Screening labs want to image microplates overnight with nobody present, and they ask us for one complete unit.
We need a microplate imaging cell with a robot arm that loads it, 40 a year.

1. Plates have the ANSI/SLAS footprint (127.76 × 85.48 mm). With lids they are up to 20 mm high and 200 g. At least 36 wait inside, and any one may be called next.
2. Operators fill the plate storage elsewhere and carry it in, 6 kg at most per load.
3. Imaging is from below: 2x to 40x without manual changes, at least six fluorescence colours, brightfield, and optical sectioning that can be switched off.
4. Changing a plate takes 60 s at most.
5. The arm carries 2 kg, gripper included. Its tool face is ISO 9409-1-31.5-4-M5, since customers fit their own tools, some of which work tilted.
6. We must be able to build and repair the arm without depending on one robot maker.
7. Opening the cell where anything moves must stop the motion and the hazardous light. A person leaning on the enclosure with 100 N must not be touched. A power cut must not drop a plate.
8. It stands in a bay 2.2 m wide and 1.1 m deep under a 2.6 m ceiling, arrives through a door 1.0 × 2.1 m, and weighs 450 kg at most.
9. It rolls out for cleaning, then stands firm: a 300 N shove at 1.5 m must not tip it. It also carries 500 N of extra equipment at table height.
10. Supply is 230 V single phase, 2,100 W at most.
11. Outer surfaces are wiped daily with 70% ethanol.
12. This is a premium product; reliability comes before cost, but tooling must suit the volume.
13. We machine, cut and bend sheet, weld, and assemble electronics. Foundries, forges, moulders, extruders, printers, spring makers, platers and optics houses supply us.

## Design

**Any plate next, and an arm that reaches it**

"Any one may be called next" settles the storage. Stacked magazines are compact, but reaching the tenth plate means moving nine. I use open shelves: three hotels of 14, so 42 plates. The pitch is 38 mm. Less the 1.5 mm shelf above, that leaves 36.5 mm, and a 20 mm plate lifted 9 mm to clear the shelf's lips needs 29. Taller deep-well plates are given up.

Each hotel is bent aluminium sheet, with shelf tabs in wall slots and a milled base and tie. It weighs about 2.4 kg, so 14 plates of 200 g bring it to 5.2 kg. It drops onto two pins, 8 and 6 mm, so it fits one way only and lifts off after 6 mm.

A column arm with four axes could serve the shelves, but it can't tilt a customer's tool. I take six axes. The worst plate is the lowest in the left hotel: the wrist centre must be 315 mm out from the shoulder joint and 275 mm below it, which is 418 mm. Links of 210 mm, with a 75 mm elbow offset, reach 210 + 223 = 433 mm. Links of 200 mm would reach 414 and fail. The shoulder stands at 116° there, against a limit of 120°.

The arm stands on a 205 mm riser. Without it the top shelf of that hotel would need about 530 mm of reach. The riser is a welded steel tube with plate ends. Its head is faced from 15 to 14 mm after welding, because the arm's seat must be flat.

**What each joint holds**

The shoulder's worst case is the arm stretched level. The payload gives 2 × 9.81 × 0.503 = 10 N m, and with the arm's own weight I estimate 31 N m. An 80 W motor (0.255 N m), a 27:48 belt, a 100:1 strain-wave reducer and 72% efficiency give 32.6 N m rated and 70 peak. That is a thin continuous margin, even with the gripper counted in the 2 kg.

The elbow needs about 13 N m and has 13.7 rated, 36 peak. J1 stands upright, so gravity puts no torque on it; its 22 N m turns roughly 1.1 kg m² at 20 rad/s², so it reaches 270°/s in a quarter of a second.

For the wrist I put all 2 kg at the finger pads, 224 mm from the J5 axis. That gives 4.4 N m, or 4.6 with the wrist's own weight, against 5 rated at J4 and J5. J6 sees 147 mm of lever: 2.9 N m against 4.4.

Each reducer has its own crossed roller bearing. J2, J3 and J5 add a ball bearing on the far side of the link. All six motors have spring-applied brakes.

The links are A356 sand castings. At 40 a year a pattern is affordable and a die is not, and milling these hollow shapes from solid would cut away most of the block. They get at least 1.1° of draft and machined seats. The shoulder's and elbow's hub flanges are 13.5 mm thick as cast, on thinner walls and under a core where no riser can feed them, so iron chills go there. Covers are printed PA12. Motors, reducers, belts and bearings are bought, so no single robot maker holds us up.

**Taking a plate under its lid**

Two milled fingers run on miniature rails, driven by racks from one pinion. The drive is rated at 25 N, which two racks share: 12.5 N per pad. At a friction of 0.5 the two pads hold 12.5 N against a 2 N plate. The gearhead locks itself, so a power cut doesn't open it. The pads touch the plate 2.7 to 6.7 mm above its base, below the lid's skirt. For that the fingertips turn down 6 mm into gaps in shelf and carrier.

**Getting the plate over the objective**

The arm could reach into the microscope, but that needs a large opening in a dark box. Instead the stage's carrier is also the loader: a drawer that travels 300 mm and comes out through a hatch into the guard. The price is overhang: the plate's middle lies 162 mm from that of the nearest carriage when it is over the objective, and 422 mm when loading. At full reach a 200 g plate bends the 12 mm beam by about 0.1 mm.

A sprung lever seats the plate in its datum corner: 6.6 N at 12 mm becomes 2 N at the nose, which has 39 mm of lever. A pillar in the hood swings the lever clear as the drawer comes out. The drawer, at about 2.5 kg, needs 13 N for 5 m/s²; its lead screw gives 60. The other axis travels ±58 mm, and the outermost wells of a 96-well plate end at 53.

A turret holds the 2x, 10x, 20x and 40x objectives. Two wheels hold eight filters each. A spinning pinhole disk does the sectioning, and sliding it 30 mm leaves the beam's axis 20 mm clear of its rim. The focus stage lifts about 1.5 kg, 15 N, against 30 N rated and with a counterbalance.

The disk turns at 30 Hz, so the focus column must be stiff. A 70 × 15 mm bar has 20,000 mm⁴; a channel 70 mm deep has 830,000, so I mill the channel. The optics stand on one aluminium plate on rubber dampers.

The shell is 990 mm wide, too large for a mould to pay at this volume. It is 4 mm ABS bent hot from a strip, closed at the rear by a steel panel. The lid is formed over a tool with 3° of draft.

**Table, guard and stopping**

Cabinet and guard are slotted aluminium profile, sawn and drilled. A welded frame would need a large fixture, and every panel would still need tapped holes. Under the laminate worktop lies a 20 mm aluminium bed plate that takes the riser's bolts. Windows in the plate save weight, and over them the 20 mm laminate carries alone. The narrowest strip left between them is 30 mm wide. On its own, between cross rails 692 mm apart, it sags 2.5 mm under 500 N, at 500 × 692 / 4 / 2,000 = 43 MPa against a yield of about 275.

Four castors roll the cell, and four M16 feet hold it. A 300 N shove puts 75 N on each foot: 75 × 90 / 279 = 24 MPa of bending in the stem. With the centre of mass at least 0.25 m inside the feet, 359 × 9.81 × 0.25 = 880 N m resists 450.

The panes are polycarbonate, because acrylic crazes in ethanol and breaks more easily. They are 5 mm thick, but 8 mm at the sides: where the elbow passes at 16 mm, I estimate that a lower side pane of 5 mm would give 14 under 100 N. That is nearly three times its thickness, where stretching already holds the pane, so the give doesn't fall with the cube of the thickness. I take the 8 mm pane as a plate 870 mm square that rests on its edges, with a bending stiffness of 2,300 × 8³ / (12 × (1 − 0.38²)) = 115,000 N mm: 0.0116 × 100 × 870² / 115,000 = 7.6 mm. The upper side panes are as thick, so that the seam stays flush for wiping. The guard door, the imager's lid, its service flap and the stop button lie in one two-channel safety relay. It drops two contactors in the arm's drive supply, cuts the gripper motor's 24 V and opens the imager's drive rail, which stops its axes, laser and brightfield lamp and lets a spring shut the xenon lamp's shutter.

**Cables**

The harness runs inside the arm, through hollow reducers and bearing sleeves. Guide tubes keep it off the fast input shafts of J1 and J4. J4's tube has an 11 mm bore, so the three forearm leads carry 8 × 4.5 mm plugs and are threaded one by one. Only the gripper's lead runs outside, coiled to follow J5 and J6.

**Assembly and service**

Frame, bed plate and worktop come first, then the riser with the finished arm. The guard goes up around it, then the hotels go in through its door. The switch box, cabinet doors and imager follow. For delivery the guard comes off and is put up again on site. The lamp cartridge lifts out under a cover on four screws, and that cover works an interlock in the lamp's feed.

**Check against the brief**

1. Storage: met, 42 plates in any order, up to 20 mm high.
2. Carried load: met by calculation, 5.2 kg.
3. Imaging: met in layout, with four powers, eight filter places, brightfield and a removable disk. All colours share one fixed multiband splitter, so six clean colours are to be tested, as is image quality.
4. Plate change: to be tested; I estimate 30 s.
5. Arm: the tool face is met. The 2 kg isn't met yet: by calculation the joints hold it only while its centre lies within about 35 mm of the tool face: (13.7 − 13) / 19.6 = 0.036 m at J3. Further out, the stretched arm exceeds the continuous rating of J3 and then of J2, and its heating is to be tested. Before release J3 and J2 need stronger drives; their motors and reducers, the seats for these in the castings, and how far out the 2 kg may then sit have to be worked out.
6. Own build and repair: met for the mechanics. The six-axis controller and its pendant are bought units and need a second source.
7. Stopping: met in the circuit for the arm's joints, the gripper and the imager, stopping time to be tested. The gripper's 24 V comes from the controller, and the contactors break only the drive feed, so the safety relay has a fourth contact that cuts the gripper motor's 24 V; the gearhead still holds the plate. Leaning: met by calculation, with 7.6 mm of give in a lower side pane where the elbow passes at 16. It is to be tested all the same, since the give rests on an estimate and the left pane has a window. Power cut: met by brakes and gearhead.
8. Space: met, about 1.95 × 0.97 m with handle and leads, 2.28 m high. Door: met at 0.89 m wide and, with the forearm level, about 1.73 m high, only with the guard off. Mass: estimated at 359 kg, possibly near 400, to be weighed.
9. Rolling: met, since even three of the 200 kg castors carry 400 kg at 133 each. Tipping: met by calculation. Worktop: to be tested over the bed plate's windows.
10. Power: 1,000 + 400 + 300 + 240 + 120 = 2,060 W nominal. Losses in the 24 V supplies, about 40 W, use up the rest, so it is to be measured.
11. Ethanol: to be tested on the painted ABS and on the polycarbonate round its screws.
12. Cost: not costed. The lid needs a forming tool, but nothing needs an injection mould. Reliability isn't shown: the lives of the reducers, the belts and the coiled lead have to be worked out.
13. Making: our own shop and the listed suppliers cover the made parts, except for their paint and the bare circuit boards, so a paint shop and a board maker have to be found.

The change named in point 5 isn't in the model yet: it still has the weaker J3 and J2 drives.

design.py (build123d, millimetres) builds the pieces and their assembly, and ends with product, the parts list, where each made piece names the folder of its shop programs. Part 1 of 7:

FILE: design.py
"""Microplate imaging cell: cabinet table, imager, guard with three shelf hotels, and a six-axis loading arm."""

import functools
import math
from bisect import bisect
from collections import namedtuple
from contextlib import contextmanager
from itertools import accumulate

from build123d import *


def ring(diameter, count, start=0, centre=(0, 0)):
    turns = [math.radians(start + 360 * k / count) for k in range(count)]
    return [(centre[0] + diameter / 2 * math.cos(t), centre[1] + diameter / 2 * math.sin(t)) for t in turns]


def corners(width, height, centre=(0, 0)):
    return [(centre[0] + i * width / 2, centre[1] + j * height / 2) for i in (-1, 1) for j in (-1, 1)]


def grid(firsts, seconds):
    return [(a, b) for a in firsts for b in seconds]


def swung(point, degrees):
    turn = math.radians(degrees)
    return point[0] * math.cos(turn) - point[1] * math.sin(turn), point[0] * math.sin(turn) + point[1] * math.cos(turn)


# ---- Threads, screws and finishes
PITCH = {2.5: 0.45, 3: 0.5, 4: 0.7, 5: 0.8, 6: 1, 8: 1.25, 12: 1.5, 16: 1.5, 22: 1.5, 25: 0.75, 30: 1}
CLEARANCE = {2.5: 2.9, 3: 3.4, 4: 4.5, 5: 5.5, 6: 6.6, 8: 9}
COUNTERBORE = {2.5: 5, 3: 6, 4: 8, 5: 10, 6: 11, 8: 15}
KEY = {2.5: 2, 3: 2.5, 4: 3, 5: 4, 6: 5, 8: 6}
CAP_HEAD = {2.5: 4.5, 3: 5.5, 4: 7, 5: 8.5, 6: 10, 8: 13}
BUTTON_HEAD = {3: 5.7, 4: 7.6, 5: 9.5, 6: 10.5}
SUNK_HEAD = 2.24  # times the thread, ISO 10642
DRILL_POINT, CLINCH_HOLE, INSERT_HOLE, TERMINAL_T = 140, 5.4, 5, 0.8
AL, AL_SHEET, AL_PROFILE, AL_CAST = "aluminium 6061-T6", "aluminium 5052-H32", "aluminium 6063-T6", "aluminium A356"
WHITE, GREY, DARK, BLACK = "#e6e5e8 paint", "#b9bcc4 paint", "#2c3032 paint", "#1b1b1d plastic"
BRIGHT, BLACK_ANODISED, BLUE = "aluminium", "#202024 anodised", "#7fa3c8 paint"
EARTH, CABLE_BEND = "#8fb52e plastic", 3.25
SUB = Mode.SUBTRACT

# ---- Table. x = 0 is the cabinet's middle, y = 0 the worktop's front edge.
TOP, TOP_T, BED_T, DEPTH, TOP_X, BED_W = 880, 20, 20, 880, (-960, 900), 1666
PROFILE, SLOT, LIP, SLOT_FLOOR = 40, 8.2, 4.3, 12.3  # slotted profile of the 8 series
FRAME_W, FRAME_Y, FRAME_Z = 1504, (50, 830), (125, TOP - TOP_T - BED_T - PROFILE / 2)  # y and z of the rails' axes
LEG_X, CENTRE_X, CROSS_X = FRAME_W / 2 - PROFILE / 2, 32.5, (-692, 0, 692)
UPRIGHT_L, CROSS_L = FRAME_Z[1] - FRAME_Z[0] - PROFILE, FRAME_Y[1] - FRAME_Y[0] - PROFILE
DOOR_Y, DOOR_Z, DOOR_H, DOOR_DEEP, DOOR_T = 10, 466, 680, 16, 1.5
COVER_W, FRONT_DOOR_W, SIDE_DOOR_W, HINGE_SPAN = 108, 711, 819, 470
DOOR_EDGE, SIDE_DOOR_EDGE = COVER_W / 2 + 3, FRAME_Y[0] - PROFILE / 2 + 0.5
TOP_SCREWS, TOP_SCREWS_MID = grid(CROSS_X[::2], (157, 723)), grid((-237, 180), (157, 723))
CASTOR_Y, FLOOR_T = (130, 750), 3
FOOT_X, FOOT_IN, FOOT_D, FOOT_H, FOOT_LIFT = 545, 50, 60, 112, 50  # FOOT_IN: from the long rail; the levelling feet are wound up by FOOT_LIFT
FOOT_PLATE_W, FOOT_PLATE_T, FOOT_SPAN = 40, 15, math.sqrt(2) * (CROSS_X[2] - FOOT_X + FOOT_IN)  # across each corner at 45 degrees
CASTOR_PLATE_T, CASTOR_PLATE_SCREWS = 6, [(-20, 0), (20, 0), (0, 35)]  # from the crossing of the rails' axes
EARTH_POINTS = {"panel": (-450, 420), "frame": (-640, FRAME_Y[1]), "bed": (-620, 770), "riser": (-100, 40), "riser top": (-100, -40),
    "floor": (-380, 750), "base": (43, 72)}
EARTH_PLATE, EARTH_PLATE_T = 20, 3
CABLE_PORTS = {"arm": (640, 775), "imager": (195, 770)}  # both clear of the frame's rails
BED_WINDOWS = [(*x, *y) for x, y in grid(((-655, -265), (-210, 120)), ((95, 425), (455, 730)))] + [(300, 660, 200, 470)]  # they save weight
Inlet = namedtuple("Inlet", "width height screws")
C14, C20 = Inlet(27, 19, 40), Inlet(32.5, 25, 42)  # IEC 60320
PENDANT_SOCKET, INTERLOCK_PORT, READER_PORT = (147, 146), (285, 90), (256, 300)

# ---- Switch box, between two rear uprights. x and z are the cabinet's
BOX_X, BOX_Z, BOX_Y, BOX_DEEP, BOX_T, BOX_LIP = (PROFILE / 2 - LEG_X, -CENTRE_X - PROFILE / 2), (550, 780), 845, 130, 1.2, 17
BOX_SCREWS_Z = (BOX_Z[0] + 35, BOX_Z[1] - 35)
BOX_LID_SCREWS = grid((BOX_X[0] + 22, sum(BOX_X) / 2, BOX_X[1] - 22), (BOX_Z[0] - BOX_LIP + 7, BOX_Z[1] + BOX_LIP - 7))
BOX_EARTHS = {"box": (-520, 762), "lid": (-540, 740)}
BOX_WINDOW = (-692, -524, 566, 770)  # in the cabinet's rear panel: inlet, main switch and breaker are worked from outside
CELL_INLET, MAIN_SWITCH_AT, MAIN_SWITCH_SCREWS, BREAKER_AT, BREAKER_SCREWS = (-650, 610), (-650, 690), corners(36, 36), (-580, 680), (-33, 33)
DIN_AT, DIN_L, DIN_NOSE = (-300, 672), 450, 44  # the switchgear's rail, and the height of a unit's front
GLANDS = {"mains": (-560, 590), "safety": (-600, 750)}  # for the imager's two leads, in the back wall
ROWS = (-30, -62, -94)
ENTRIES = {"frame": (-510, ROWS[0]), "panel": (-478, ROWS[0]), "riser": (-446, ROWS[0]), "bed": (-494, ROWS[1]), "guard": (-462, ROWS[1]),
    "floor": (-430, ROWS[1]), "computer": (-400, ROWS[0]), "logic": (-364, ROWS[0]), "drives": (-232, ROWS[0]), "reader supply": (-195, ROWS[2]),
    "controller stop": (-156, ROWS[0]), "pendant": (-156, ROWS[1]), "interlock": (-156, ROWS[2]),
    "controller data": (-121, ROWS[0]), "computer data": (-121, ROWS[1]), "reader data": (-121, ROWS[2])}  # in the floor: a gland for each cable

# ---- Guard
GUARD_X, GUARD_Y, GUARD_H, MID_RAIL, PANE_T = (252, 872), (PROFILE / 2, DEPTH - PROFILE / 2), 1400, 868, 5
SIDE_PANE_T = 8  # stiff enough that nobody who leans on a side is reached by the arm
GUARD_W, GUARD_MID = GUARD_X[1] - GUARD_X[0] + PROFILE, sum(GUARD_X) / 2
LOWER_POST_L, UPPER_POST_L = MID_RAIL - PROFILE / 2, GUARD_H - MID_RAIL - 1.5 * PROFILE
SIDE_RAIL_DROP, PANE_SCREW_INSET = 34, 110
SIDE_RAIL_Z = GUARD_H - PROFILE - SIDE_RAIL_DROP
FIXING_INSET, FIXING_SPAN, BLOCK_SCREW = 12, 348, (15, -12)
SIDE_FIXINGS, REAR_FIXINGS = (-210, 0, 210), (-105, 105)  # along the sill and the seam of the fixed panes
GUARD_DOOR_OPEN, GUARD_DOOR_W, GUARD_DOOR_Z, GUARD_HINGE_Z = 115, 576, (8, LOWER_POST_L - 3), (126, 713)
HINGE_HOLES, HINGE_AXIS = (21, 36), 6  # of the flat hinges: from the pin and apart; the pin above the leaves' seat
CATCH_Z, INTERLOCK_Z, HOLDER_SCREWS_Z, PENDANT_Y, READER_AT = 424, 38, (500, 640), 70, (392, 214, 611)
STILE, STILE_X, STILE_Z, STILE_SCREWS = (15, 20), GUARD_DOOR_W - 10, (60, GUARD_DOOR_Z[1]), (90, 320, 560, 815)  # on the door's free edge

# ---- Hotels
HOTELS = [(371, 150), (560, 100), (749, 150)]  # middle of each front
HOTEL_W, HOTEL_D, HOTEL_H, HOTEL_WALL, LOCATOR_T, HOTEL_BASE_T, TIE_T = 121, 130, 594, 2, 12, 12, 8
SHELVES, SHELF_PITCH, FIRST_SHELF, SHELF_T, SHELF_TABS = 14, 38, 36, 1.5, (24, 108)
LOCATOR_SCREWS, HOTEL_SCREWS_Y = [(-75, 11), (75, 11)], (30, 105)
LOCATOR_PINS, PIN_L, PIN_LEAD = {8: (0, 20), 6: (0, 110)}, 18, 2  # two diameters, so that a hotel fits one way only
PLATE_L, PLATE_W, PLATE_H, PLATE_LEDGE = 127.76, 85.48, 14.35, 1.24  # ANSI/SLAS microplate
SHELF_PLATE_Y, GRIP_HEIGHT, LIFT = 68, 4.7, 9  # where a plate lies on its shelf, how high the pads take it (over its flange, under a lid), and the lift
SHELF_RELIEF, SHELF_GUIDE_L, HOTEL_OPENING = 28, 16, 90  # the gap for a finger between two guides; how far the fingers open inside a hotel

# ---- Arm. Its links have x forward, y to their left and z up, each from its own axis.
ARM_AT, RISER_H, J1_POSE = (562, 615), 205, -9
J2_Z, UPPER_ARM, ELBOW_OFFSET, FOREARM, WRIST_L = 280, 210, 75, 210, 70
DRAFT, WALL, STOCK, PILOT = 1.5, 5, 2, 2.5  # of the castings; PILOT: how deep a reducer's output sits in its link

Reducer = namedtuple("Reducer", "size body flange circle screw count reach plate out out_circle out_screw out_count pin shaft hollow grams")
SIZE17 = Reducer(17, 63, 80, 71, 4, 6, 30, 6, 50, 34, 4, 6, 17, 25, 19, 950)  # pin: radius to the output's dowel; catalogue sizes
SIZE14 = Reducer(14, 54, 70, 62, 3, 6, 26, 6, 44, 30, 4, 6, 15, 20, 14, 620)
SIZE11 = Reducer(11, 46, 62, 55, 3, 4, 17, 5, 36, 24, 3, 6, 12, 18, 12, 300)
SIZE11_WIDE = SIZE11._replace(hollow=14)
SIZE11_TOOL = SIZE11._replace(out_circle=13, out_count=4, pin=13, shaft=12, hollow=0)
REDUCTION = 100
Motor = namedtuple("Motor", "watts side pilot circle screw stator brake encoder shaft shaft_l grams")
MOTOR80 = Motor(80, 40, 30, 46, 4, 50, 22, 16, 8, 16, 620)
MOTOR50 = MOTOR80._replace(watts=50, stator=40, grams=520)
MOTOR30 = Motor(30, 28, 20, 33, 3, 34, 14, 12, 5, 12, 240)
MOTOR20 = Motor(20, 25, 20, 34, 3, 28, 14, 12, 5, 11, 170)
J6_MOTOR_FLANGE, J6_SPIGOT, J6_OUTLET = 40, 44, (14.5, 5, -46)  # the motor's lead leaves its encoder sideways, toward the J5 sleeve
Belt = namedtuple("Belt", "pitch driver driven length width")
BELT_J1, BELT_J2 = Belt(3, 30, 36, 243, 6), Belt(3, 27, 48, 297, 6)  # J3 has J1's belt
BELT_J4, BELT_J5 = Belt(2, 44, 44, 154, 4), Belt(2, 44, 44, 258, 4)
Bearing = namedtuple("Bearing", "number bore outside width")
BEARING_ARM, BEARING_WRIST = Bearing(6807, 35, 47, 7), Bearing(6805, 25, 37, 7)
ACCESS_D = 44  # holes for the driver, plugged afterwards
J1_TAIL, J4_TAIL = 10, 15  # how far the input shafts stand out behind the two reducers that the harness runs through
J1_FLOOR, J4_FLOOR = 8, 6  # the walls that their outputs are screwed to
# The encoders are mastered against the mechanical ends of J1 and J4, and with a gauge pin at J2, J3, J5 and J6
EndStop = namedtuple("EndStop", "pin length out radius")
J1_STOP, J4_STOP, END_ANGLE, GAUGE_PIN = EndStop(6, 14, 5.5, 38.5), EndStop(4, 12, 4, 36.5), 162, 3

BASE_R, BASE_H, BASE_REAR, BASE_BOX_W, BASE_BOX_H = 78, 155, -137, 114, 143
FOOT, FOOT_T, FOOT_HOLES, FOOT_DOWELS = 160, 14, 132, [(70, 45), (-45, -70)]
FOOT_ARCH, FOOT_ARCH_H, FOOT_ARCH_DEEP = 36, 7, 4  # the foot arches over the middle of each side: half the arch's length, its height and depth
J1_OUT = 160  # height of the reducer's output face
J1_MOTOR_Z = J1_OUT - SIZE17.reach - 23
PLATE_SLOTS, BIG_PLATE_T, SMALL_PLATE_T = 56, 3, 2.5
BIG_PLATE_L = 43  # the plates of J2 and J3 slide toward each other to tension their belts
CONNECTOR_WINDOW, CONNECTOR_SCREWS = (-34, 34, 24, 120), corners(86, 88, (0, 72))
BASE_PLUG_AT, BATTERY_AT, BACKUP_AT, BACKUP_BOARD, CELL_Z = (-12, 48), (21, 50), (0, 97), (56, 40), 17

SHOULDER_FOOT = J1_OUT - PILOT - J2_Z
SHOULDER_ROWS = [(-128, 77, 77, 2), (-119, 76, 76, 2), (-108, 65, 68, 2.1), (-96, 53, 60, 2.4), (-80, 43, 55, 3), (-58, 38, 53, 4), (-30, 45, 53, 5),
    (52, 52, 53, 5)]
SHOULDER_ROOM = [(-110, 57, 61, 2.1), (-96, 46, 54, 2.4), (-80, 37, 50, 3), (-58, 33, 48, 4), (-30, 40, 48, 5), (47, 47, 48, 5)]
SHOULDER_TOP = 45
SHOULDER_USER_HOLES = {182 - J2_Z: 58.5, 197 - J2_Z: 54.5}  # 2 x M4 for the user's cable clips: height, and the y of each flat

HUB_R, TIP_R, CHEEK_IN, CHEEK_OUT, ARM_COVER_H = 52, 40, 55, 64, 19
MOTOR_BOX = (60, 168)
ARM_COVER_SCREWS = [(-41, 45), (41, 45), (-35, 176), (35, 176)]
TRUNK_D, TRUNK_BEND, TRUNK_DROP = 10, 30, 7.5  # the harness lies on the far side of the J2 sleeve's bush, and bends across it
BEARING_FACE, SLEEVE_CIRCLE, WRIST_SLEEVE_CIRCLE, WRIST_SLEEVE_SEAT = 52, 58, 47, 40
HUB_BACK = 9  # a hub's flange as cast, behind the reducer's output face

ELBOW_FRONT, SIDE, SIDE_COVER_H, COVER_WALL = 88, 44, 10, 2
ELBOW_ROWS = [(-101, 42, 47, 7), (20, 42, 47, 7), (94, 42, 47, 7)]
ELBOW_ROOM = [(-96, 37, 37, 6), (0, 37, 37, 6), (62, 37, 37, 6)]
LOBE_ROWS = [(-39, 39, 53, 6), (18, 42, 53, 6), (38, 52, 48, 5), (62, 60, 38, 4)]
LOBE_ROOM = [(-34, 34, 48, 6), (18, 36, 47, 6), (38, 42, 38, 5), (62, 46, 30, 4)]
ELBOW_COVER_SCREWS, ELBOW_USER_HOLES = [(-80, 0), (75, -24), (75, 24)], [(60, -12.5), (60, 12.5)]
# Three leads go on from the elbow through J4. They are plugged there, and each plug passes the guide tube beside the other two leads
LEAD_D, LEAD_PLUG, TUBE_WAYS = 4, (8, 4.5, 14), {"J6": (-2.1, -1.3), "J5": (2.1, -1.3), "user": (0, 2.4)}
COUPLER_X, COUPLER_Y, COUPLER_L, COUPLER_SCREWS, COUPLER_WAYS = -31, -28, 18, (-24, 24), {"J6": -10, "J5": 0, "user": 10}
J4_SHIM = 0.5  # washers under the motor mount's ears set the belt's tension
J4_OUT = ELBOW_FRONT + 1 + PILOT
J4_MOTOR_X, J4_MOUNT_SCREWS = J4_OUT - 42, [(J4_OUT - 44, -24), (J4_OUT - 44, 24)]
J4_RELIEF_X, J4_RELIEF_Y = J4_MOTOR_X + MOTOR30.shaft_l + 1.5, 15  # the cored wall is milled back from the motor's shaft and pulley

FOREARM_REAR, FORK_GAP, FORK_ROOT, J5_SEAT = ELBOW_FRONT + 1 - FOREARM, 34, -60, 39
FOREARM_ROWS = [(-127, 47, 42, 7), (-50, 47, 42, 7), (40, 47, 40, 7)]
FOREARM_COVER_SCREWS = [(-112, 0), (-36, -27), (-36, 27)]
J5_DROP, J5_PLATE_SLOTS = 13, [(0, -33), (29, 0)]  # the J5 motor lies below the J4 axis, so that the leads from the guide tube pass over it
USER_PLUG_X, USER_PLUG_Z = -90, 41
USER_OUTLET_Z, USER_OUTLET_L = 24, 18  # the tool lead leaves sideways, so that it passes behind the hotels

WRIST_D, TOOL_FLANGE_T = 65, 13
WRIST_ROWS = [(-32.5, 32.5, 35, 6), (12, 32.5, 35, 5), (26, 32.5, 33.5, 2.8), (40, 32.5, 32.5, 2)]
J6_OUT = WRIST_L - TOOL_FLANGE_T
WRIST_FRONT = J6_OUT - SIZE11.reach - SIZE11.plate
TOOL_D, TOOL_RECESS, TOOL_CIRCLE = 40, 20, 31.5  # ISO 9409-1-31.5-4-M5

# ---- Gripper: z up from the tool face
ADAPTER_H, GRIP_PLATE_T, GRIP_L, GRIP_W, GRIP_H, GRIP_FLOOR = 18, 6, 72, 76, 46, 5
GRIP_TOP = -ADAPTER_H - GRIP_PLATE_T
GRIP_BOTTOM = GRIP_TOP - GRIP_H
GRIP_SCREWS, GRIP_RAIL_X, GRIP_BOARD, GRIP_BOARD_Z = corners(60, 66), 22, (44, 30), -48
GRIP_DOWELS = [(0, -32.5), (0, 32.5)]
GRIP_RAIL_SCREWS, GRIP_ROOM = (-30, 30), 27  # on the rail's 20 mm pitch; half the width inside
PINION_TEETH, MODULE, BACKLASH, RACK_L, RACK_T = 18, 1, 0.08, 44, 5
RACK_LINE = PINION_TEETH * MODULE / 2 - GRIP_RAIL_X
OPENING, JAW_RANGE, JAW_Y = 94, (-7, 20), -6.5
FINGER_T, FINGER_W, FINGER_TIP, TIP_L, TIP_DROP = 10, 8, 154, 14, 6  # only the turned-down tips reach into the reliefs of shelf and carrier
PAD_T, PAD_L, PAD_H, GRIP_REACH = 2.5, 12, 4, FINGER_TIP - TIP_L / 2  # short pads take the plate at its middle, and stand out beyond a lid's skirt
LONG_FINGER_WEB, FINGER_DOWELS = (64, 3.5), [(0, -17), (0, 17)]  # the web's end and width: both fingers give 0.02 mm/N at the pad
Guide = namedtuple("Guide", "size rail_w rail_h height width length holes")
GUIDE9, GUIDE12 = Guide(9, 9, 6.5, 10, 20, 29, (10, 15)), Guide(12, 12, 8, 13, 27, 45, (20, 20))
FINGER_DROP = GUIDE9.height + RACK_T + FINGER_T + TIP_DROP - PAD_H / 2 - GRIP_BOTTOM
JAW_HOLES = corners(*GUIDE9.holes[::-1])  # two hold the rack, two the finger
GEAR_MOTOR_HOLES = [(0, -8.5), (0, 8.5)]

# ---- Imager. Its frame stands on the worktop under the objective
IMAGER_AT = (37, 525)  # its hood ends 1 from the guard's left pane
SHELL_X, SHELL_Y, SHELL_Z, SHELL_R, SHELL_T, SHELL_RETURN = (-883, 107), (-235, 315), (72, 390), 25, 4, 140
SHELL_MID = sum(SHELL_X) / 2
PLINTH_Z, PLINTH_T, PLINTH_FLOOR_T, SHELL_SCREWS_Y, SHELL_SCREWS_Z = (10, 90), 2, 3, (-150, 230), 81
LID_RIM, LID_TOP, LID_WALL, LID_DRAFT, CROWN_R, CROWN_Y = 393, 517, 3.2, 3, (14000, 3500), -150  # the crown's radii along x and y
LID_GRIP, LID_OPENS, HATCH_W, HATCH_TOP = (-654, -542, 423), 70, 156, 432
LID_SEAM_X, LID_SEAM_Y, LID_SEAM_W, LID_SEAM_FLOOR = 54, (-228, -70), 3.4, 508.7  # a shallow seam in the crown, near its right end
DOTS_AT, DOTS, DOT_PITCH = (-40, 450), (6, 4), 17
# The status lights' lead is clipped along the lid's right and rear walls, and again to the rear panel below the hinges
LID_CLIP_X, LID_CLIPS_Y, LID_CLIP_Z, PANEL_CLIP, CLIP, CLIP_AXIS = -30, (-160, 10, 180), 462, (-135, 320), 16, 3.5
LEDGE_X, LEDGE_Y, LEDGE_Z, LEDGE_PLATE = (-660, 180), (-340, 110), (298, 386), 6
FLAP_X, FLAP_Z = (-722, -537), (95, 261)
FLAP_PIVOT, FLAP_FRAME_T, FLAP_TUB = FLAP_Z[1] - 70, 4, 10  # it tips about this edge of its frame, into a tub so deep
FLAP_MAGNETS, FLAP_SENSOR_AT = grid((FLAP_X[0] + 9, FLAP_X[1] - 9), (FLAP_Z[0] + 25, FLAP_PIVOT - 12)), (FLAP_X[0] + 50, FLAP_Z[0] + 6)
HOOD_X, HOOD_TOP, HOOD_HALF, HATCH_AXIS = (109, 186), 470, 86, (123, 450)
HATCH_WINDOW, HATCH_FRAME_T, HATCH_SENSOR_X, HATCH_LEAD_AT = (-77.5, 77.5, 398, 430), 5.5, 150, (168, 460)
HOOD_SCREWS = grid((144, 168), (-HOOD_HALF - 13, HOOD_HALF + 13))
IMAGER_STOPS, IMAGER_FOOT_D, FOOT_CUP = [(SHELL_X[0] - 18, y) for y in (-148, 230)], 36, 4
LID_HINGES_X, LID_STOPS_X, LID_STOP_SCREWS = (SHELL_X[0] + 75, SHELL_X[1] - 75), (SHELL_X[0] + 123, SHELL_X[1] - 123), (-38, -20)
SEAL_H, HINGE_PLATE_T, LID_SENSOR_AT = 4.2, 3, (-100, 374)  # the seal's free height: the lid squeezes it
LID_CATCH_X, LID_CATCH_Z = sum(LID_GRIP[:2]) / 2, 378  # behind the ledge
REAR_SCREWS = grid((SHELL_X[0] + SHELL_R + SHELL_RETURN - 14, SHELL_X[1] - SHELL_R - SHELL_RETURN + 14), (120, 330))
FANS, IMAGER_INLET, IMAGER_PORT, IMAGER_GLAND = [(-620, 160), (-300, 280)], (-660, 270), (-120, 130), (-700, 130)
FAN, FAN_HOLES, LOUVRE_T = 120, 105, 15
IMAGER_EARTHS, PLINTH_EARTH = {"inlet": (-600, 270), "junction": (-500, 270)}, (-520, 290)  # the studs in the rear panel and in the floor
IMAGER_SWITCH, ROCKER_CUT, JUNCTION_AT, JUNCTION_SCREWS, JUNCTION_PITCH = (-660, 335), (30, 22), (-530, 335), (-30, 30), 14

DAMPERS, DAMPER_H = grid((-790, 40), (-160, 240)), 30
BENCH_X, BENCH_Y, BENCH_T = (-830, 80), (-195, 275), 20
BENCH_Z = PLINTH_Z[0] + PLINTH_FLOOR_T + DAMPER_H + BENCH_T  # top of the optical base
BEAM_Z, CUBE, CUBE_ROOM, CUBE_PORT = 150, 70, 50, 46
CUBES = {"Fold mirror": (0, 0), "Focus splitter": (-75, 0), "Main splitter": (-410, 0), "Autofocus head": (-75, -75)}
# The tube lens images the well on the disk. The relay lens, 155 behind it, reduces that 0.63 times onto the 2/3 inch sensor, whose corner
# then needs 22.5 of radius at the tube lens and 21.5 at the cubes' ports.
LENSES_X, LENS_FEET = {200: -140, 60: -496}, {200: 26, 60: 16}  # by focal length: each mount's place, and half the pitch of its screws
LENSES_D, LENS_TUBES = {200: 50, 60: 25}, {200: (-160, 24), 60: (-45, 45)}  # each glass, and its tube's ends from its mount
TUBE_LENS_SEAT, LENS_THREAD, PEDESTAL_PINS = 55, 30, ring(17, 2)
DISK_X, DISK_Y, DISK_TRAVEL = -335, -25, 30
FILTERS, FILTER_CIRCLE, FILTER_D, STAND_T, STAND_SCREWS = 8, 96, 25, 10, (-10, 55)
FILTER_TURN = 180 / FILTERS  # the wheel's set screw lies between two filters
EXCITATION_Y, EMISSION_X = 70, -576
LAMP_AT, SUPPLY_AT, MOTION_AT, MOTION_BOARD = (-660, 175), (-680, -140), (-215, 200), (160, 100)
MOTION_FRONT_PLUGS, MOTION_REAR_PLUGS = [(12 * k - 66, -40) for k in range(12)], [(17 * k - 60, 42) for k in range(8)]
LAMP_SIZE, SUPPLY_SIZE, MOTION_SAFETY_PLUG = (220, 150, 170), (160, 90, 45), (-58, 12)
LIGHT_GUIDE_BEND, LIGHT_GUIDE_FERRULE = 50, 25  # its one bend, and the stiff end that stands out of the collimator
LAMP_WELL, LAMP_COVER_SCREWS, LAMP_COVER_T, LAMP_SWITCH_Y = (-92, 2, -32, 54), corners(110, 102, (-45, 11)), 1.5, 11
# The saddle runs front to back on four carriages; on it the carrier's two rails run in four more, like a drawer. Both are drawn at mid-plate.
DECK_X, DECK_Y, DECK_Z, DECK_T, DECK_POSTS = (-410, -115), 155, 374, 12, grid((-365, -165), (-130, 130))
X_RANGE, Y_RANGE, LEAD, STAGE_T, BEAM_T = (-40, 260), (-58, 58), 8, 8, 12
Y_RAILS_X, Y_RAIL_L, Y_RAIL_SCREWS, Y_CARRIAGES = (-390, -135), 300, (-137.5, -87.5, -12.5, 12.5, 87.5, 137.5), (-58, 58)
X_RAIL_AT, X_RAIL_L, X_RAIL_Y, X_RAIL_SCREWS, X_CARRIAGES = -370, 550, 24, (-262.5, -162.5, -62.5, 62.5, 162.5, 262.5), (-362, -162)
X_SCREW_Y, X_MOTOR_X, X_NUT_X, X_BEARING_X = -62, -505, -440, -158
Y_SCREW_X, Y_NUT_Y, Y_SCREW_L, Y_PLATE_SCREWS = -262, 60, 175, (-34, 34)
SADDLE_Y, SADDLE_Z = (-85, 81), DECK_Z + GUIDE12.height
DRAWER_Z = SADDLE_Z + STAGE_T + GUIDE12.height  # the underside of the carrier's beam, and the top of its frame
CARRIER_Z, DRAWER_X, DRAWER_HALF = DRAWER_Z - STAGE_T, (-656, -60), 32
CARRIER_SCREWS, CARRIER_DOWELS = grid((-83, -67), (-22, 22)), [(-75, -10), (-75, 10)]
SADDLE_CLIP_X = -495  # keeps the X sensor's lead on the saddle
X_FLAG, HOME_BEFORE = -257, 5  # where the beam's slot ends; each home sensor is covered so far before the stop
NUT_AXIS, NUT_SCREWS, BRACKET_SCREWS, LEAD_NUT_HOLES = 12, 32, [(-14, 16), (14, 16)], ring(16, 2)
SCREW_AXIS = GUIDE12.height + STAGE_T + NUT_AXIS
PLATE_SEAT, SEAT_PLAY, LEAD_IN = 1.5, 1.2, 2
CARRIER_RELIEF, RELIEF_FLOOR = (59.5, 12), 3  # half the length and half the width of the cut for the fingers' tips; what is left under it
PUSHER_AT, PUSHER_T, PUSHER_POST, PUSHER_RANGE, PUSHER_OPENS = (-80, -46), 9.8, (0, -25), (-15, 3), 12  # degrees, from where it holds a plate
SPRING_X, SPRING_Z, SPRING_SEATS = -92, 5, (-44, -26)  # the y of its seats in the lever and in the beam
STEPPER, STEPPER_HOLES, STEPPER_SEAT = 42, corners(31, 31), 22.05  # NEMA 17; the seat fits its pilot
OBJECTIVES, PARFOCAL = {2: 8.5, 10: 16, 20: 8, 40: 7.7}, 60  # power and working distance
TURRET_R, TURRET_RIM, TURRET_Z, FOCUS_RANGE = 36, 53, 334, (-1, 5)  # sharp from the plate's seat to 5.5 above it
TURRET_SHELF_T, TURRET_BEARING = 10, Bearing(3802, 15, 24, 7)
DETENT_BALL, DETENT_NOTCH, DETENT_Z = 5, 3.3, TURRET_Z + 5.5
COLUMN_Y, COLUMN_T, COLUMN_TOP, FOCUS_SCREWS, SHELF_SCREWS = 140, 15, 460, corners(44, 60, (0, 288)), [(-14, 270), (14, 270)]
COLUMN_W, COLUMN_DEEP, COLUMN_RIB, COLUMN_FOOT, COLUMN_RIB_TOP = 70, 70, 8, 25, 340
COLUMN_SCREWS, COLUMN_DOWELS = corners(48, 48, (0, COLUMN_DEEP / 2)), [(x, COLUMN_DEEP / 2) for x in (-24, 24)]


# ======== The list of pieces, and the features that a machine cuts in each

PIECES, SHAPES, CUTS, FOLDS = {}, {}, {}, {}
AXES = {"X": Vector(1, 0, 0), "Y": Vector(0, 1, 0), "Z": Vector(0, 0, 1)}
drawing = []  # the piece on the board just now


def listed(name, entry, make):
    @functools.cache
    def build():
        drawing.append(name)
        CUTS[name] = []
        part = make()
        drawing.pop()
        return part

    build.piece, PIECES[name], SHAPES[name] = name, entry, build
    return build


def made(name, material, finish):
    return lambda make: listed(name, {"folder": name.lower().replace(" ", "_"), "material": material, "finish": finish}, make)


def bought(name, sold_as, finish, grams, **more):
    return lambda make: listed(name, {"bought": sold_as, "finish": finish, "grams": grams, **more}, make)


def spot(axis, level, point=(0, 0)):
    """A point at `level` along an axis; `point` gives the other two coordinates in the order x, y, z."""
    a, b = point
    return Vector({"X": (level, a, b), "Y": (a, level, b), "Z": (a, b, level)}[axis])


def across(axis, level=0):
    return Plane(spot(axis, level), (0, 1, 0) if axis == "X" else (1, 0, 0), (0, -1, 0) if axis == "Y" else AXES[axis])


@functools.cache
def spun(profile):
    """A solid of revolution about Z through (radius, z) points."""
    return Solid.revolve(Face(Wire.make_polygon([(r, 0, z) for r, z in profile])), 360, Axis.Z)


def rod(d, axis, start, end, at=((0, 0),), mode=Mode.ADD):
    add([Solid.make_cylinder(d / 2, abs(end - start), Plane(spot(axis, min(start, end), p), z_dir=AXES[axis])) for p in at], mode=mode)


def block(x0, x1, y0, y1, z0, z1, mode=Mode.ADD):
    add(Solid.make_box(x1 - x0, y1 - y0, z1 - z0, Plane((x0, y0, z0))), mode=mode)


def slab(outline, axis, start, end, mode=Mode.ADD):
    """Extrudes a sketch along an axis from one level to another."""
    extrude(across(axis, start) * outline, end - start, dir=AXES[axis], mode=mode)


def oblong(a0, a1, b0, b1, radius=0):
    with BuildSketch(mode=Mode.PRIVATE) as sketch:
        with Locations(((a0 + a1) / 2, (b0 + b1) / 2)):
            RectangleRounded(a1 - a0, b1 - b0, radius) if radius else Rectangle(a1 - a0, b1 - b0)
    return sketch.sketch


def shaped(points, radius=0):
    """A polygon with round corners; a third number after a point is that corner's own radius."""
    with BuildSketch(mode=Mode.PRIVATE) as sketch:
        area = sum(p[0] * q[1] - p[1] * q[0] for p, q in zip(points, [*points[1:], points[0]]))
        Polygon(*[p[:2] for p in points][:: 1 if area > 0 else -1], align=None)
        for p in points:
            if r := p[2] if len(p) > 2 else radius:
                fillet(sketch.vertices().sort_by_distance((*p[:2], 0))[0], r)
    return sketch.sketch


def hole(kind, d, axis, start, end, at, profile, place=Location(), **more):
    """Cuts a round hole from level `start` to level `end` at each point, and notes it for the machines."""
    way, depth, tools = AXES[axis] * math.copysign(1, start - end), abs(start - end), []
    for point in at:
        mouth = place * Plane(spot(axis, start, point), z_dir=way).location
        tools.append(spun(((0, 0), *((r, -z) for r, z in profile), (0, -profile[-1][1])) if profile[-1][0] else ((0, 0),
            *((r, -z) for r, z in profile))).moved(mouth))
        CUTS[drawing[-1]].append(dict(kind=kind, d=d, at=mouth.position, way=Plane(mouth).z_dir, depth=depth, **more))
    add(tools, mode=SUB)


def point_of(d):
    return d / 2 / math.tan(math.radians(DRILL_POINT / 2))


def drilled(d, axis, start, end, at=((0, 0),), lead=0, **more):
    """Plain holes; `lead` countersinks their mouths."""
    mouth = [(d / 2 + lead, 0), (d / 2, lead)] if lead else [(d / 2, 0)]
    hole("drill", d, axis, start, end, at, [*mouth, (d / 2, abs(start - end))], cone=lead and d + 2 * lead, **more)


def clear(m, axis, start, end, at, sunk=0, cone=False, **more):
    """Clearance holes for Mm screws, plain, counterbored `sunk` deep, or countersunk."""
    r, head = CLEARANCE[m] / 2, SUNK_HEAD * m / 2
    mouth = [(head, 0), (r, head - r)] if cone else [(COUNTERBORE[m] / 2, 0), (COUNTERBORE[m] / 2, sunk), (r, sunk)] if sunk else [(r, 0)]
    hole("drill", 2 * r, axis, start, end, at, [*mouth, (r, abs(start - end))], screw=m, sunk=sunk, cone=cone and 2 * head, **more)


def tapped(m, axis, start, end, at=((0, 0),), through=False, **more):
    depth, core = abs(start - end), round(m - PITCH[m], 2)
    pilot = depth if through else depth + 2.5 * PITCH[m]
    tip = [] if through or "bought" in PIECES[drawing[-1]] else [(core / 2, depth), (core / 2, pilot), (0, pilot + point_of(core))]
    hole("tap", m, axis, start, end, at, [(m / 2, 0), (m / 2, depth), *tip], through=through, core=core, pilot=pilot, **more)


def reamed(d, axis, start, end, at=((0, 0),), through=False, **more):
    depth, core = abs(start - end), round(d - 0.2, 1)
    tip = [] if through else [(core / 2, depth), (core / 2, depth + 0.5), (0, depth + 0.5 + point_of(core))]
    hole("ream", d, axis, start, end, at, [(d / 2, 0), (d / 2, depth), *tip], through=through, core=core, pilot=depth + 0.5 * (not through), **more)


def bored(d, axis, start, end, at=((0, 0),), lead=0, fit=False, through=False):
    """A flat-bottomed round pocket; `fit` makes it H7, `lead` chamfers its mouth."""
    mouth = [(d / 2 + lead, 0), (d / 2, lead)] if lead else [(d / 2, 0)]
    hole("bore", d, axis, start, end, at, [*mouth, (d / 2, abs(start - end))], lead=lead, fit=fit, through=through)


def spotfaced(d, axis, start, end, at=((0, 0),)):
    hole("spotface", d, axis, start, end, at, [(d / 2, 0), (d / 2, abs(start - end))])


def milled(outline, axis, start, end, kind="pocket"):
    """A pocket, a window or (kind "face") a flat on a casting or moulding."""
    slab(outline, axis, start, end, SUB)
    way = AXES[axis] * math.copysign(1, start - end)
    CUTS[drawing[-1]].append(dict(kind=kind, outline=across(axis, start) * outline, at=spot(axis, start), way=way, depth=abs(start - end)))


def thread(m, start, end):
    return {"male": True, "d": m, "pitch": PITCH[m], "from": start, "to": end}


# ======== Sheet: a base panel, and flanges bent from its edges

Panel = namedtuple("Panel", "place flat")


def sheet(outline, thickness, radius=0, plane=Plane.XY):
    extrude(plane * outline, thickness, dir=plane.z_dir)
    base = Panel(plane.location, Location())
    FOLDS[drawing[-1]] = dict(thickness=thickness, radius=radius, panels=[base], bends=[])
    return base


def flange(panel, start, end, outline, angle=90, radius=None):
    """Bends a flange from the panel's edge start-end (the panel lies to its left). The outline's origin is the middle of that edge, its y outward."""
    fold = FOLDS[drawing[-1]]
    t, r = fold["thickness"], radius or fold["radius"]
    k = 0.38 if r <= t else 0.43 if r <= 3 * t else 0.5
    a, b = Vector(start), Vector(end)
    edge, width, allowance = Plane((a + b) / 2, a - b, (0, 0, 1)).location, (b - a).length, math.radians(abs(angle)) * (r + k * t)
    centre = t + r if angle > 0 else -r
    section = Face(Wire.make_polygon([(-width / 2, 0, 0), (width / 2, 0, 0), (width / 2, 0, t), (-width / 2, 0, t)]))
    bend = Solid.revolve(section, abs(angle), Axis((0, 0, centre), (math.copysign(1, angle), 0, 0)))
    leaf = Panel(panel.place * edge * Pos(0, 0, centre) * Rot(angle, 0, 0) * Pos(0, 0, -centre), panel.flat * edge * Pos(0, allowance))
    add([bend.moved(panel.place * edge), Solid.extrude(outline.face(), (0, 0, t)).moved(leaf.place)])
    fold["panels"].append(leaf)
    fold["bends"].append(dict(flat=panel.flat * edge, width=width, allowance=allowance, angle=angle, radius=r, k=k))
    return leaf


def leg(width, length, radius=0):
    return shaped([(-width / 2, 0, 0), (width / 2, 0, 0), (width / 2, length), (-width / 2, length)], radius)


def band(panel, start, end, legs, radius):
    """Goes on from a panel's edge through rolled corners; legs are the straight lengths after each."""
    width = math.dist(start, end)
    for length in legs:
        length, r = length if isinstance(length, tuple) else (length, radius)
        panel = flange(panel, start, end, leg(width, length), 90, r)
        start, end = (width / 2, length), (-width / 2, length)


# ======== Lofted bodies for the cast links


def section(x, y0, y1, z0, z1, n, slope):
    """The outline across X. n: 2 an ellipse, 6 nearly square. Both halves lean in from the parting by `slope`, the draft."""
    y, half, mid, edges = (y0 + y1) / 2, (y1 - y0) / 2, (z0 + z1) / 2, []
    for high in (z1 - mid, z0 - mid):
        lean = min(slope * abs(high), 0.6 * half)
        turns = [k * math.pi / 400 for k in range(401)]
        rise = [abs(math.sin(t)) ** (2 / n) if 0 < k < 400 else 0 for k, t in enumerate(turns)]
        fine = [Vector(x, y + (half - lean * r) * math.copysign(abs(math.cos(t)) ** (2 / n), math.cos(t)), mid + high * r)
            for t, r in zip(turns, rise)]
        run = [0, *accumulate((b - a).length for a, b in zip(fine, fine[1:]))]
        spots = [(bisect(run, s := run[-1] * k / 12) - 1, s) for k in range(1, 12)]
        points = [fine[0], *(fine[i] + (fine[i + 1] - fine[i]) * ((s - run[i]) / (run[i + 1] - run[i])) for i, s in spots), fine[-1]]
        ways = [Vector(0, -lean, way * high).normalized() * (run[-1] / 12) for way in (1, -1)]
        edges.append(Edge.make_spline(points, ways, parameters=list(range(13)), scale=False))
    return Wire(edges)


def barrel(row, depth, about):
    """Rows that close an end over `depth` as a barrel about "y" or "z"."""
    x, half_y, half_z, n = row
    parts = (0.12, 0.2, 0.3, 0.4, 0.5, 0.6, 0.7, 0.8, 0.87, 0.93, 0.97, 0.99, 1)
    shrink = {"y": lambda f: (1, f), "z": lambda f: (f, 1 - (1 - f) ** 4 * 0.4)}[about]
    return [(x + depth * (1 - math.sqrt(1 - f * f)), half_y * shrink(f)[0], half_z * shrink(f)[1], n) for f in parts]


def even(rows, count=22):
    """Rows at even steps, on curves that pass through the given ones and never overshoot them."""
    steps = [math.hypot(b[0] - a[0], max(abs(b[1] - a[1]), abs(b[2] - a[2]))) for a, b in zip(rows, rows[1:])]
    rates = [[(v - u) / h for u, v in zip(a, b)] for a, b, h in zip(rows, rows[1:], steps)]
    slopes = [rates[0], *([2 * p * q / (p + q) if p * q > 0 else 0 for p, q in zip(a, b)] for a, b in zip(rates, rates[1:])), rates[-1]]
    out = []
    for i in range(count):
        s, k = i * sum(steps) / (count - 1), 0
        while k < len(steps) - 1 and s > steps[k]:
            s, k = s - steps[k], k + 1
        t, h = s / steps[k], steps[k]
        ends = zip(rows[k], rows[k + 1], slopes[k], slopes[k + 1])
        out.append([(1 + 2 * t) * (1 - t) ** 2 * a + t * (1 - t) ** 2 * h * p + t * t * (3 - 2 * t) * b + t * t * (t - 1) * h * q
            for a, b, p, q in ends])
    return out


def body(rows, start=None, end=None, at=Plane.XY):
    """A smooth solid along X through rows (x, half width, half height, fullness), parted at z = 0. start, end: (depth, axis) of a barrel end."""
    if start:
        rows = barrel(rows[0], *start) + rows[1:]
    if end:
        rows = rows[:-1] + barrel(rows[-1], -end[0], end[1])[::-1]
    rows = even(rows)
    near = [(rows[max(k - 1, 0)], rows[min(k + 1, len(rows) - 1)]) for k in range(len(rows))]
    slopes = [math.tan(math.radians(DRAFT)) * min(math.hypot(1, (b[1] - a[1]) / (b[0] - a[0])), 4) for a, b in near]
    return Solid.make_loft([at * section(x, -y, y, -z, z, n, slope) for (x, y, z, n), slope in zip(rows, slopes)])


def core_print(d, axis, start, end, at=(0, 0)):
    """A tapered peg of core sand from inside a casting out into the mould."""
    length = abs(end - start)
    tip = d / 2 - length * math.tan(math.radians(DRAFT))
    peg = spun(((0, 0), (d / 2, 0), (tip, length), (0, length + 0.1 * tip)))
    add(peg.moved(Plane(spot(axis, start, at), z_dir=AXES[axis] * (end - start)).location))


def drafted_end(axis, level, side, pull, reach=100):
    """Trims an end that stands along the pull to a low ridge at `level`, so that it draws."""
    out, up = AXES[axis] * side, AXES[pull]
    fall = out * (reach * math.tan(math.radians(DRAFT)))
    ridge = spot(axis, level) - out.cross(up) * 2 * reach
    points = [ridge, ridge + up * reach - fall, ridge + up * reach + out * 30, ridge - up * reach + out * 30, ridge - up * reach - fall]
    add(Solid.extrude(Face(Wire.make_polygon(points)), out.cross(up) * 4 * reach), mode=SUB)


# ======== Standard parts


@functools.cache
def screw(standard, m, length):
    def make():
        with BuildPart() as part:
            tip, key = [(0, -length), (0.4 * m, -length), (m / 2, 0.1 * m - length)], KEY[m]
            if standard == "ISO4762":
                r, top = CAP_HEAD[m] / 2, m
                head = [(m / 2, 0), (r, 0), (r, 0.9 * m), (r - 0.1 * m, m)]
            elif standard == "ISO7380":
                r, top, key = BUTTON_HEAD[m] / 2, 0.55 * m, 0.6 * m
                head = [(m / 2, 0), (r, 0), (r, 0.08 * m), (0.88 * r, 0.25 * m), (0.68 * r, 0.43 * m), (0.42 * r, top)]
            elif standard == "ISO10642":
                r, top, key = SUNK_HEAD * m / 2, 0, 0.63 * m
                head = [(m / 2, m / 2 - r), (r, 0)]
            else:
                top, key, head = 0, m / 2, [(m / 2, 0)]
            add(spun((*tip, *head, (0, top))))
            with BuildSketch(Plane.XY.offset(top)):
                RegularPolygon(key / 2, 6, major_radius=False)
            extrude(amount=-0.45 * m, mode=SUB)
        return part.part

    kind = {"ISO4762": "Cap screw", "ISO7380": "Button screw", "ISO10642": "Countersunk screw", "ISO4026": "Set screw"}[standard]
    return listed(f"{kind} M{m}x{length}", {"bought": f"{standard} M{m}x{length}"}, make)


@functools.cache
def nut(m):
    def make():
        flats, high = {3: (5.5, 2.4), 4: (7, 3.2), 5: (8, 4.7), 16: (24, 8), 22: (27, 5)}[m]
        with BuildPart() as part:
            with BuildSketch():
                RegularPolygon(flats / 2, 6, major_radius=False)
                Circle(m / 2, mode=SUB)
            extrude(amount=high)
        return part.part

    entries = {16: {"bought": "ISO4035 M16x1.5"},
        22: {"bought": "lock nut M22x1.5", "finish": "zinc steel", "grams": 10, "threads": [{**thread(22, [0, 0, 0], [0, 0, 5]), "male": False}]}}
    return listed(f"Nut M{m}", entries.get(m, {"bought": f"ISO4032 M{m}"}), make)

@functools.cache
def washer(m):
    def make():
        bore, outside, thickness = {3: (3.2, 7, 0.5), 8: (8.4, 16, 1.6)}[m]
        with BuildPart() as part:
            rod(outside, "Z", 0, thickness)
            rod(bore, "Z", 0, thickness, mode=SUB)
        return part.part

    return listed(f"Washer M{m}", {"bought": f"ISO7089 M{m}"}, make)


def make_clinch_nut():
    with BuildPart() as part:
        add(spun(((2, -0.9), (CLINCH_HOLE / 2, -0.9), (CLINCH_HOLE / 2, 0), (3.95, 0), (3.95, 2), (2, 2))))
    return part.part


def make_insert():
    with BuildPart() as part:
        rod(INSERT_HOLE, "Z", -6, 0)
        rod(4, "Z", -6, 0, mode=SUB)
    return part.part


make_clinch_nut = listed("Clinch nut M4", {"bought": "CLINCH M4"}, make_clinch_nut)
make_insert = listed("Insert M4", {"bought": "INSERT M4x6"}, make_insert)


@bought("Earth terminal", "crimp ring terminal M5 for 2.5 mm2, toothed to cut through paint", "zinc steel", 2)
def make_earth_terminal():
    with BuildPart() as part:
        rod(10, "Z", 0, TERMINAL_T)
        block(0, 10, -2, 2, 0, TERMINAL_T)
        rod(4.4, "X", 9, 18, [(0, 2.6)])
        rod(5.3, "Z", 0, TERMINAL_T, mode=SUB)
    return part.part


@bought("Earthing plate", "toothed earthing plate M5 that bridges an 8 mm slot and cuts through the anodising", "zinc steel", 9)
def make_earthing_plate():
    with BuildPart() as part:
        slab(oblong(-EARTH_PLATE / 2, EARTH_PLATE / 2, -EARTH_PLATE / 2, EARTH_PLATE / 2, 2), "Z", 0, EARTH_PLATE_T)
        drilled(CLEARANCE[5], "Z", EARTH_PLATE_T, 0)
    return part.part


@functools.cache
def grommet(d, length, wall=1.5):
    """A rubber liner, squeezed into a hole of diameter d from z = 0."""

    def make():
        with BuildPart() as part:
            add(spun(((d / 2 - wall, -length), (d / 2 - 0.3, -length), (d / 2 + 0.25, 0.6 - length), (d / 2 + 0.25, 0), (d / 2 + wall, 0),
                (d / 2 + wall - 0.4, 1), (d / 2 - wall, 1))))
        return part.part

    return bought(f"Grommet {d}x{length}", f"rubber cable bush for a {d} mm hole, {length} long", "black rubber",
        round(0.004 * d * length * wall, 1))(make)


@functools.cache
def dowel(d, length):
    def make():
        with BuildPart() as part:
            rod(d, "Z", 0, length)
            chamfer(part.edges().filter_by(GeomType.CIRCLE), 0.1 * d)
        return part.part

    return listed(f"Dowel {d}x{length}", {"bought": f"ISO2338 {d}x{length}"}, make)


@functools.cache
def spacer(length):
    def make():
        with BuildPart() as part:
            with BuildSketch():
                RegularPolygon(2.75, 6, major_radius=False)
            extrude(amount=length)
            tapped(3, "Z", length, 0, through=True)
        return part.part

    return bought(f"Hex spacer M3x{length}", f"hexagon spacer M3 x {length}, tapped through", "brass", 0.16 * length)(make)


# ======== Putting together: each copy's place, its body and its step of the order

Copy = namedtuple("Copy", "name piece place")
PLACES, BODIES, GROUPS, STEPS = {}, {"table": []}, [], [[]]
JOINS, JOINTS, COUPLES, FOLLOWERS, DRIVES, STOPS, CABLES, SPRINGS = [], [], [], [], [], [], [], []
bench = [("table", Location())]  # the body being built, and the frame that places are given in
WAYS = {sign + axis: way * (1 if sign == "+" else -1) for axis, way in AXES.items() for sign in "+-"}


def numbers(vector):
    return [round(v, 5) for v in vector]


def here(*point):
    return numbers((bench[-1][1] * Pos(*point)).position)


def toward(way):
    way = WAYS[way] if isinstance(way, str) else Vector(way)
    return (bench[-1][1] * Pos(way)).position - bench[-1][1].position


def facing(origin, z, x):
    return Plane(origin, WAYS[x], WAYS[z]).location


@contextmanager
def on(body_name=None, frame=Location()):
    bench.append((body_name or bench[-1][0], bench[-1][1] * frame))
    yield
    bench.pop()


@contextmanager
def group(name, come=None, travel=40, path=None):
    """What is built aside, and then comes in as one: straight, or by the moves of a path."""
    step = {"put": ["@" + name], **({"path": path} if path else {"from": numbers(toward(come)), "travel": travel})}
    STEPS.append([])
    yield
    GROUPS.append({"group": name, "steps": STEPS.pop()})
    STEPS[-1].append(step)


def copy_of(make, place=Location(), body_name=None):
    places = PLACES.setdefault(make.piece, [])
    places.append(bench[-1][1] * place)
    name = f"{make.piece}-{len(places)}"
    BODIES.setdefault(body_name or bench[-1][0], []).append(name)
    return Copy(name, make.piece, places[-1])


def step(copies, come=None, travel=40, **more):
    way = {"from": numbers(toward(come)), "travel": travel} if come else {}
    STEPS[-1].append({"put": [c.name for c in copies], **way, **more})
    return copies


def put(make, place=Location(), come=None, travel=40, **more):
    """One step of the order: a copy at a place, or one at each of a list of places."""
    copies = step([copy_of(make, p) for p in (place if isinstance(place, list) else [place])], come, travel, **more)
    return copies if isinstance(place, list) else copies[0]


def seats(copy, tag=None, beyond=0):
    """The thread size and the place, in the bench's frame, of each screw head on a copy."""
    SHAPES[copy.piece]()
    holes = [c for c in CUTS[copy.piece] if "screw" in c and c.get("tag") == tag]
    frame = bench[-1][1].inverse() * copy.place
    return [(c["screw"], frame * Plane(c["at"] - c["way"] * (c.get("sunk", 0) + beyond), z_dir=c["way"]).location) for c in holes]


def fasten(copy, length, standard="ISO4762", tag=None, travel=None):
    """A screw in each clearance hole of a copy; those that come from one side share a step."""
    sides, screws = {}, []
    for m, place in seats(copy, tag):
        sides.setdefault((m, *numbers(Plane(place).z_dir)), []).append(place)
    for (m, *way), places in sides.items():
        screws += put(screw(standard, m, length), places, way, travel or length + 15)
    return screws


def bolt(copy, length, grip, standard="ISO7380", tag=None):
    """Screws with nuts behind, `grip` under their heads."""
    fasten(copy, length, standard, tag)
    for m, place in seats(copy, tag, grip):
        put(nut(m), place * Rot(180, 0, 0), -Plane(place).z_dir, length)


def earth_terminal(place):
    """A ring terminal on a face whose z points out; returns the way of its wire, from the terminal on."""
    put(make_earth_terminal, place, Plane(place).z_dir, 15)
    return [way_point(*(place * Pos(x, 0, z)).position) for x, z in ((18, 2.6), (32, 8))]


def earth_screw(place, length):
    """A ring terminal, screwed to a tapped hole or a slot nut."""
    wire = earth_terminal(place)
    put(screw("ISO7380", 5, length), place * Pos(0, 0, TERMINAL_T), Plane(place).z_dir, length + 13)
    return wire


def earth_stud(copy, length, grip, tag="earth", turn=0):
    """A screw through a sheet, with one ring terminal and a nut on its inner side."""
    fasten(copy, length, "ISO7380", tag)
    ((m, place),) = seats(copy, tag, grip)
    inside = place * Rot(180, 0, 0) * Rot(0, 0, turn)
    wire = earth_terminal(inside)
    put(nut(m), inside * Pos(0, 0, TERMINAL_T), Plane(inside).z_dir, 15)
    return wire


def join(a, b, how):
    JOINS.extend([x.name, b.name, how] for x in (a if isinstance(a, list) else [a]))


def joint(name, kind, moves, at, axis, span=None, **more):
    limits = {"range": list(span)} if span else {}
    JOINTS.append({"name": name, "type": kind, "on": bench[-1][0], "moves": moves, "at": here(*at), "axis": numbers(toward(axis)), **limits, **more})


def way_point(*point):
    return [bench[-1][0], here(*point)]


def clipped(*places):
    """The way of a lead through cable clips, along the x of each."""
    return [way_point(*(place * Pos(s * CLIP / 2, 0, CLIP_AXIS)).position) for place in places for s in (-1, 1)]


def cable(d, finish, *points):
    """A cable through way points; at each it runs in line with its neighbours."""
    places = [Vector(p[1]) for p in points]
    runs = [(b - a).normalized() for a, b in zip(places, places[1:])]
    ways = [runs[0], *((a + b).normalized() for a, b in zip(runs, runs[1:])), runs[-1]]
    CABLES.append({"d": d, "finish": finish, "through": [[*p, numbers(w)] for p, w in zip(points, ways)]})


def laid(d, finish, *points, radius=None):
    """A cable in straight runs from corner to corner, bent at each to its own radius, or to one of CABLE_BEND diameters."""
    places, radius = [Vector(p[1]) for p in points], radius or CABLE_BEND * d
    runs = [(b - a).normalized() for a, b in zip(places, places[1:])]
    through = [[*points[0], numbers(runs[0])]]
    for (body_name, _), corner, a, b in zip(points[1:], places[1:], runs, runs[1:]):
        angle = math.radians(a.get_angle(b))
        if angle > 0.01:
            start, inward, count = corner - a * radius * math.tan(angle / 2), (b - a * a.dot(b)).normalized(), math.ceil(angle / 0.53)
            for turn in (angle * k / count for k in range(count + 1)):
                point = start + (a * math.sin(turn) + inward * (1 - math.cos(turn))) * radius
                through.append([body_name, numbers(point), numbers(a * math.cos(turn) + inward * math.sin(turn))])
    CABLES.append({"d": d, "finish": finish, "through": [*through, [*points[-1], numbers(runs[-1])]]})


def copies(name):
    return [place * SHAPES[name]() for place in PLACES[name]]


def parts_list():
    """The pieces in use; a bought unit lists its tapped holes."""
    for name in PLACES:
        taps = [c for c in CUTS[name] if c["kind"] == "tap" and "bought" in PIECES[name]]
        for c in taps:
            female = {**thread(c["d"], numbers(c["at"]), numbers(c["at"] - c["way"] * c["depth"])), "male": False}
            PIECES[name].setdefault("threads", []).append(female)
    return {name: PIECES[name] for name in PLACES}


# ======== Slotted profile: cabinet frame and guard


@functools.cache
def profile_section(closed=False):
    """Four slots round a core hole for M8; `closed` leaves a skin over the slot at -y."""
    half = PROFILE / 2
    side = [(SLOT / 2, half + 1), (SLOT / 2, half - LIP), (10, half - LIP), (10, 13.2), (4.5, half - SLOT_FLOOR)]
    with BuildSketch(mode=Mode.PRIVATE) as sketch:
        RectangleRounded(PROFILE, PROFILE, 3)
        with PolarLocations(0, 4):
            add(shaped(side + [(-x, y) for x, y in side[::-1]]), mode=SUB)
        with GridLocations(30, 30, 2, 2):
            Rectangle(5, 5, mode=SUB)
        Circle((8 - PITCH[8]) / 2, mode=SUB)
        if closed:
            with Locations((0, 1 - half)):
                Rectangle(SLOT + 2, 2)
    return sketch.sketch


def profile(axis, length, closed=False, tapped_ends=(-1, 1)):
    slab(profile_section(closed), axis, -length / 2, length / 2)
    CUTS[drawing[-1]].append(dict(kind="saw", axis=axis, length=length, outline=profile_section(closed)))
    for end in tapped_ends:
        hole("tap", 8, axis, end * length / 2, end * (length / 2 - 23), [(0, 0)], [(4, 0), (4, 23)], through=False, core=8 - PITCH[8], pilot=26)


def joint_holes(axis, side, at, tag=None):
    """Cross holes for the screws that go into the core of the next profile."""
    clear(8, axis, side * PROFILE / 2, -side * PROFILE / 2, at, sunk=13, tag=tag)


@made("Long rail", AL_PROFILE, BRIGHT)
def make_long_rail():
    with BuildPart() as part:
        profile("X", FRAME_W, tapped_ends=())
        joint_holes("Z", 1, [(x, 0) for x in (-LEG_X, -CENTRE_X, CENTRE_X, LEG_X)], "uprights")
        joint_holes("Y", -1, [(x, 0) for x in CROSS_X], "cross rails")
    return part.part


@made("Upright", AL_PROFILE, BRIGHT)
def make_upright():
    with BuildPart() as part:
        profile("Z", UPRIGHT_L)
    return part.part


@made("Cross rail", AL_PROFILE, BRIGHT)
def make_cross_rail():
    with BuildPart() as part:
        profile("Y", CROSS_L)
    return part.part


@made("Lower post", AL_PROFILE, BRIGHT)
def make_lower_post():
    with BuildPart() as part:
        profile("Z", LOWER_POST_L, closed=True)
    return part.part


@made("Hinge post", AL_PROFILE, BRIGHT)
def make_hinge_post():
    with BuildPart() as part:
        profile("Z", LOWER_POST_L, closed=True)
        drilled(CLEARANCE[5], "Y", -PROFILE / 2, 3 - PROFILE / 2,
            [(0, z + s * HINGE_HOLES[1] / 2 - LOWER_POST_L / 2) for z in GUARD_HINGE_Z for s in (-1, 1)])
    return part.part


@made("Upper post", AL_PROFILE, BRIGHT)
def make_upper_post():
    with BuildPart() as part:
        profile("Z", UPPER_POST_L, tapped_ends=(1,))
        joint_holes("Y", -1, [(0, UPPER_POST_L / 2 - SIDE_RAIL_DROP)])
    return part.part


@made("Guard rail", AL_PROFILE, BRIGHT)
def make_guard_rail():
    with BuildPart() as part:
        profile("X", GUARD_W, tapped_ends=())
        joint_holes("Z", 1, [(x - GUARD_MID, 0) for x in GUARD_X])
    return part.part


@made("Guard side rail", AL_PROFILE, BRIGHT)
def make_guard_side_rail():
    with BuildPart() as part:
        profile("Y", DEPTH - 2 * PROFILE)
    return part.part


@functools.cache
def slot_nut(m):
    @bought(f"Slot nut M{m}", f"T-slot nut for 8 mm slots, M{m}, with a spring ball that keeps its place", "zinc steel", 10)
    def make():
        """z = 0 is the profile's face, x runs along the slot."""
        with BuildPart() as part:
            slab(shaped([(-8, -LIP), (8, -LIP), (8, -7.5), (5, -10.5), (-5, -10.5), (-8, -7.5)]), "X", -10, 10)
            tapped(m, "Z", -LIP, -10.5, through=True)
        return part.part

    return make


@bought("Angle bracket", "die-cast angle bracket 40 x 40 x 20 for 8 mm slots", "#3a3c3e paint", 45)
def make_angle_bracket():
    """Its legs lie along x and z."""
    with BuildPart() as part:
        slab(shaped([(0, 0), (40, 0), (40, 5), (5, 40), (0, 40)]), "Y", -10, 10)
        block(5, 41, -7, 7, 5, 41, SUB)
        clear(6, "Z", 5, 0, [(26, 0)])
        clear(6, "X", 5, 0, [(0, 26)])
    return part.part


# ======== Table


def table_holes(top):
    """What goes through worktop and bed plate alike."""
    for port in CABLE_PORTS.values():
        drilled(50, "Z", top, 0, [port])
    drilled(23, "Z", top, 0, [PENDANT_SOCKET])
    drilled(12, "Z", top, 0, [INTERLOCK_PORT, READER_PORT])


GUARD_WALLS = {"left": (Plane((GUARD_X[0] - PROFILE / 2, DEPTH / 2, TOP), (0, -1, 0), (-1, 0, 0)).location, SIDE_FIXINGS),
    "right": (Plane((GUARD_X[1] + PROFILE / 2, DEPTH / 2, TOP), (0, 1, 0), (1, 0, 0)).location, SIDE_FIXINGS),
    "rear": (Plane((GUARD_MID, DEPTH, TOP), (-1, 0, 0), (0, 1, 0)).location, REAR_FIXINGS)}  # the panes' inner faces, with y up and z outward


def sill_blocks():
    """The places of the blocks that tie the lower panes to the worktop."""
    return [wall * Pos(x, FIXING_INSET) * Rot(0, 0, 180) for wall, fixings in GUARD_WALLS.values() for x in fixings]
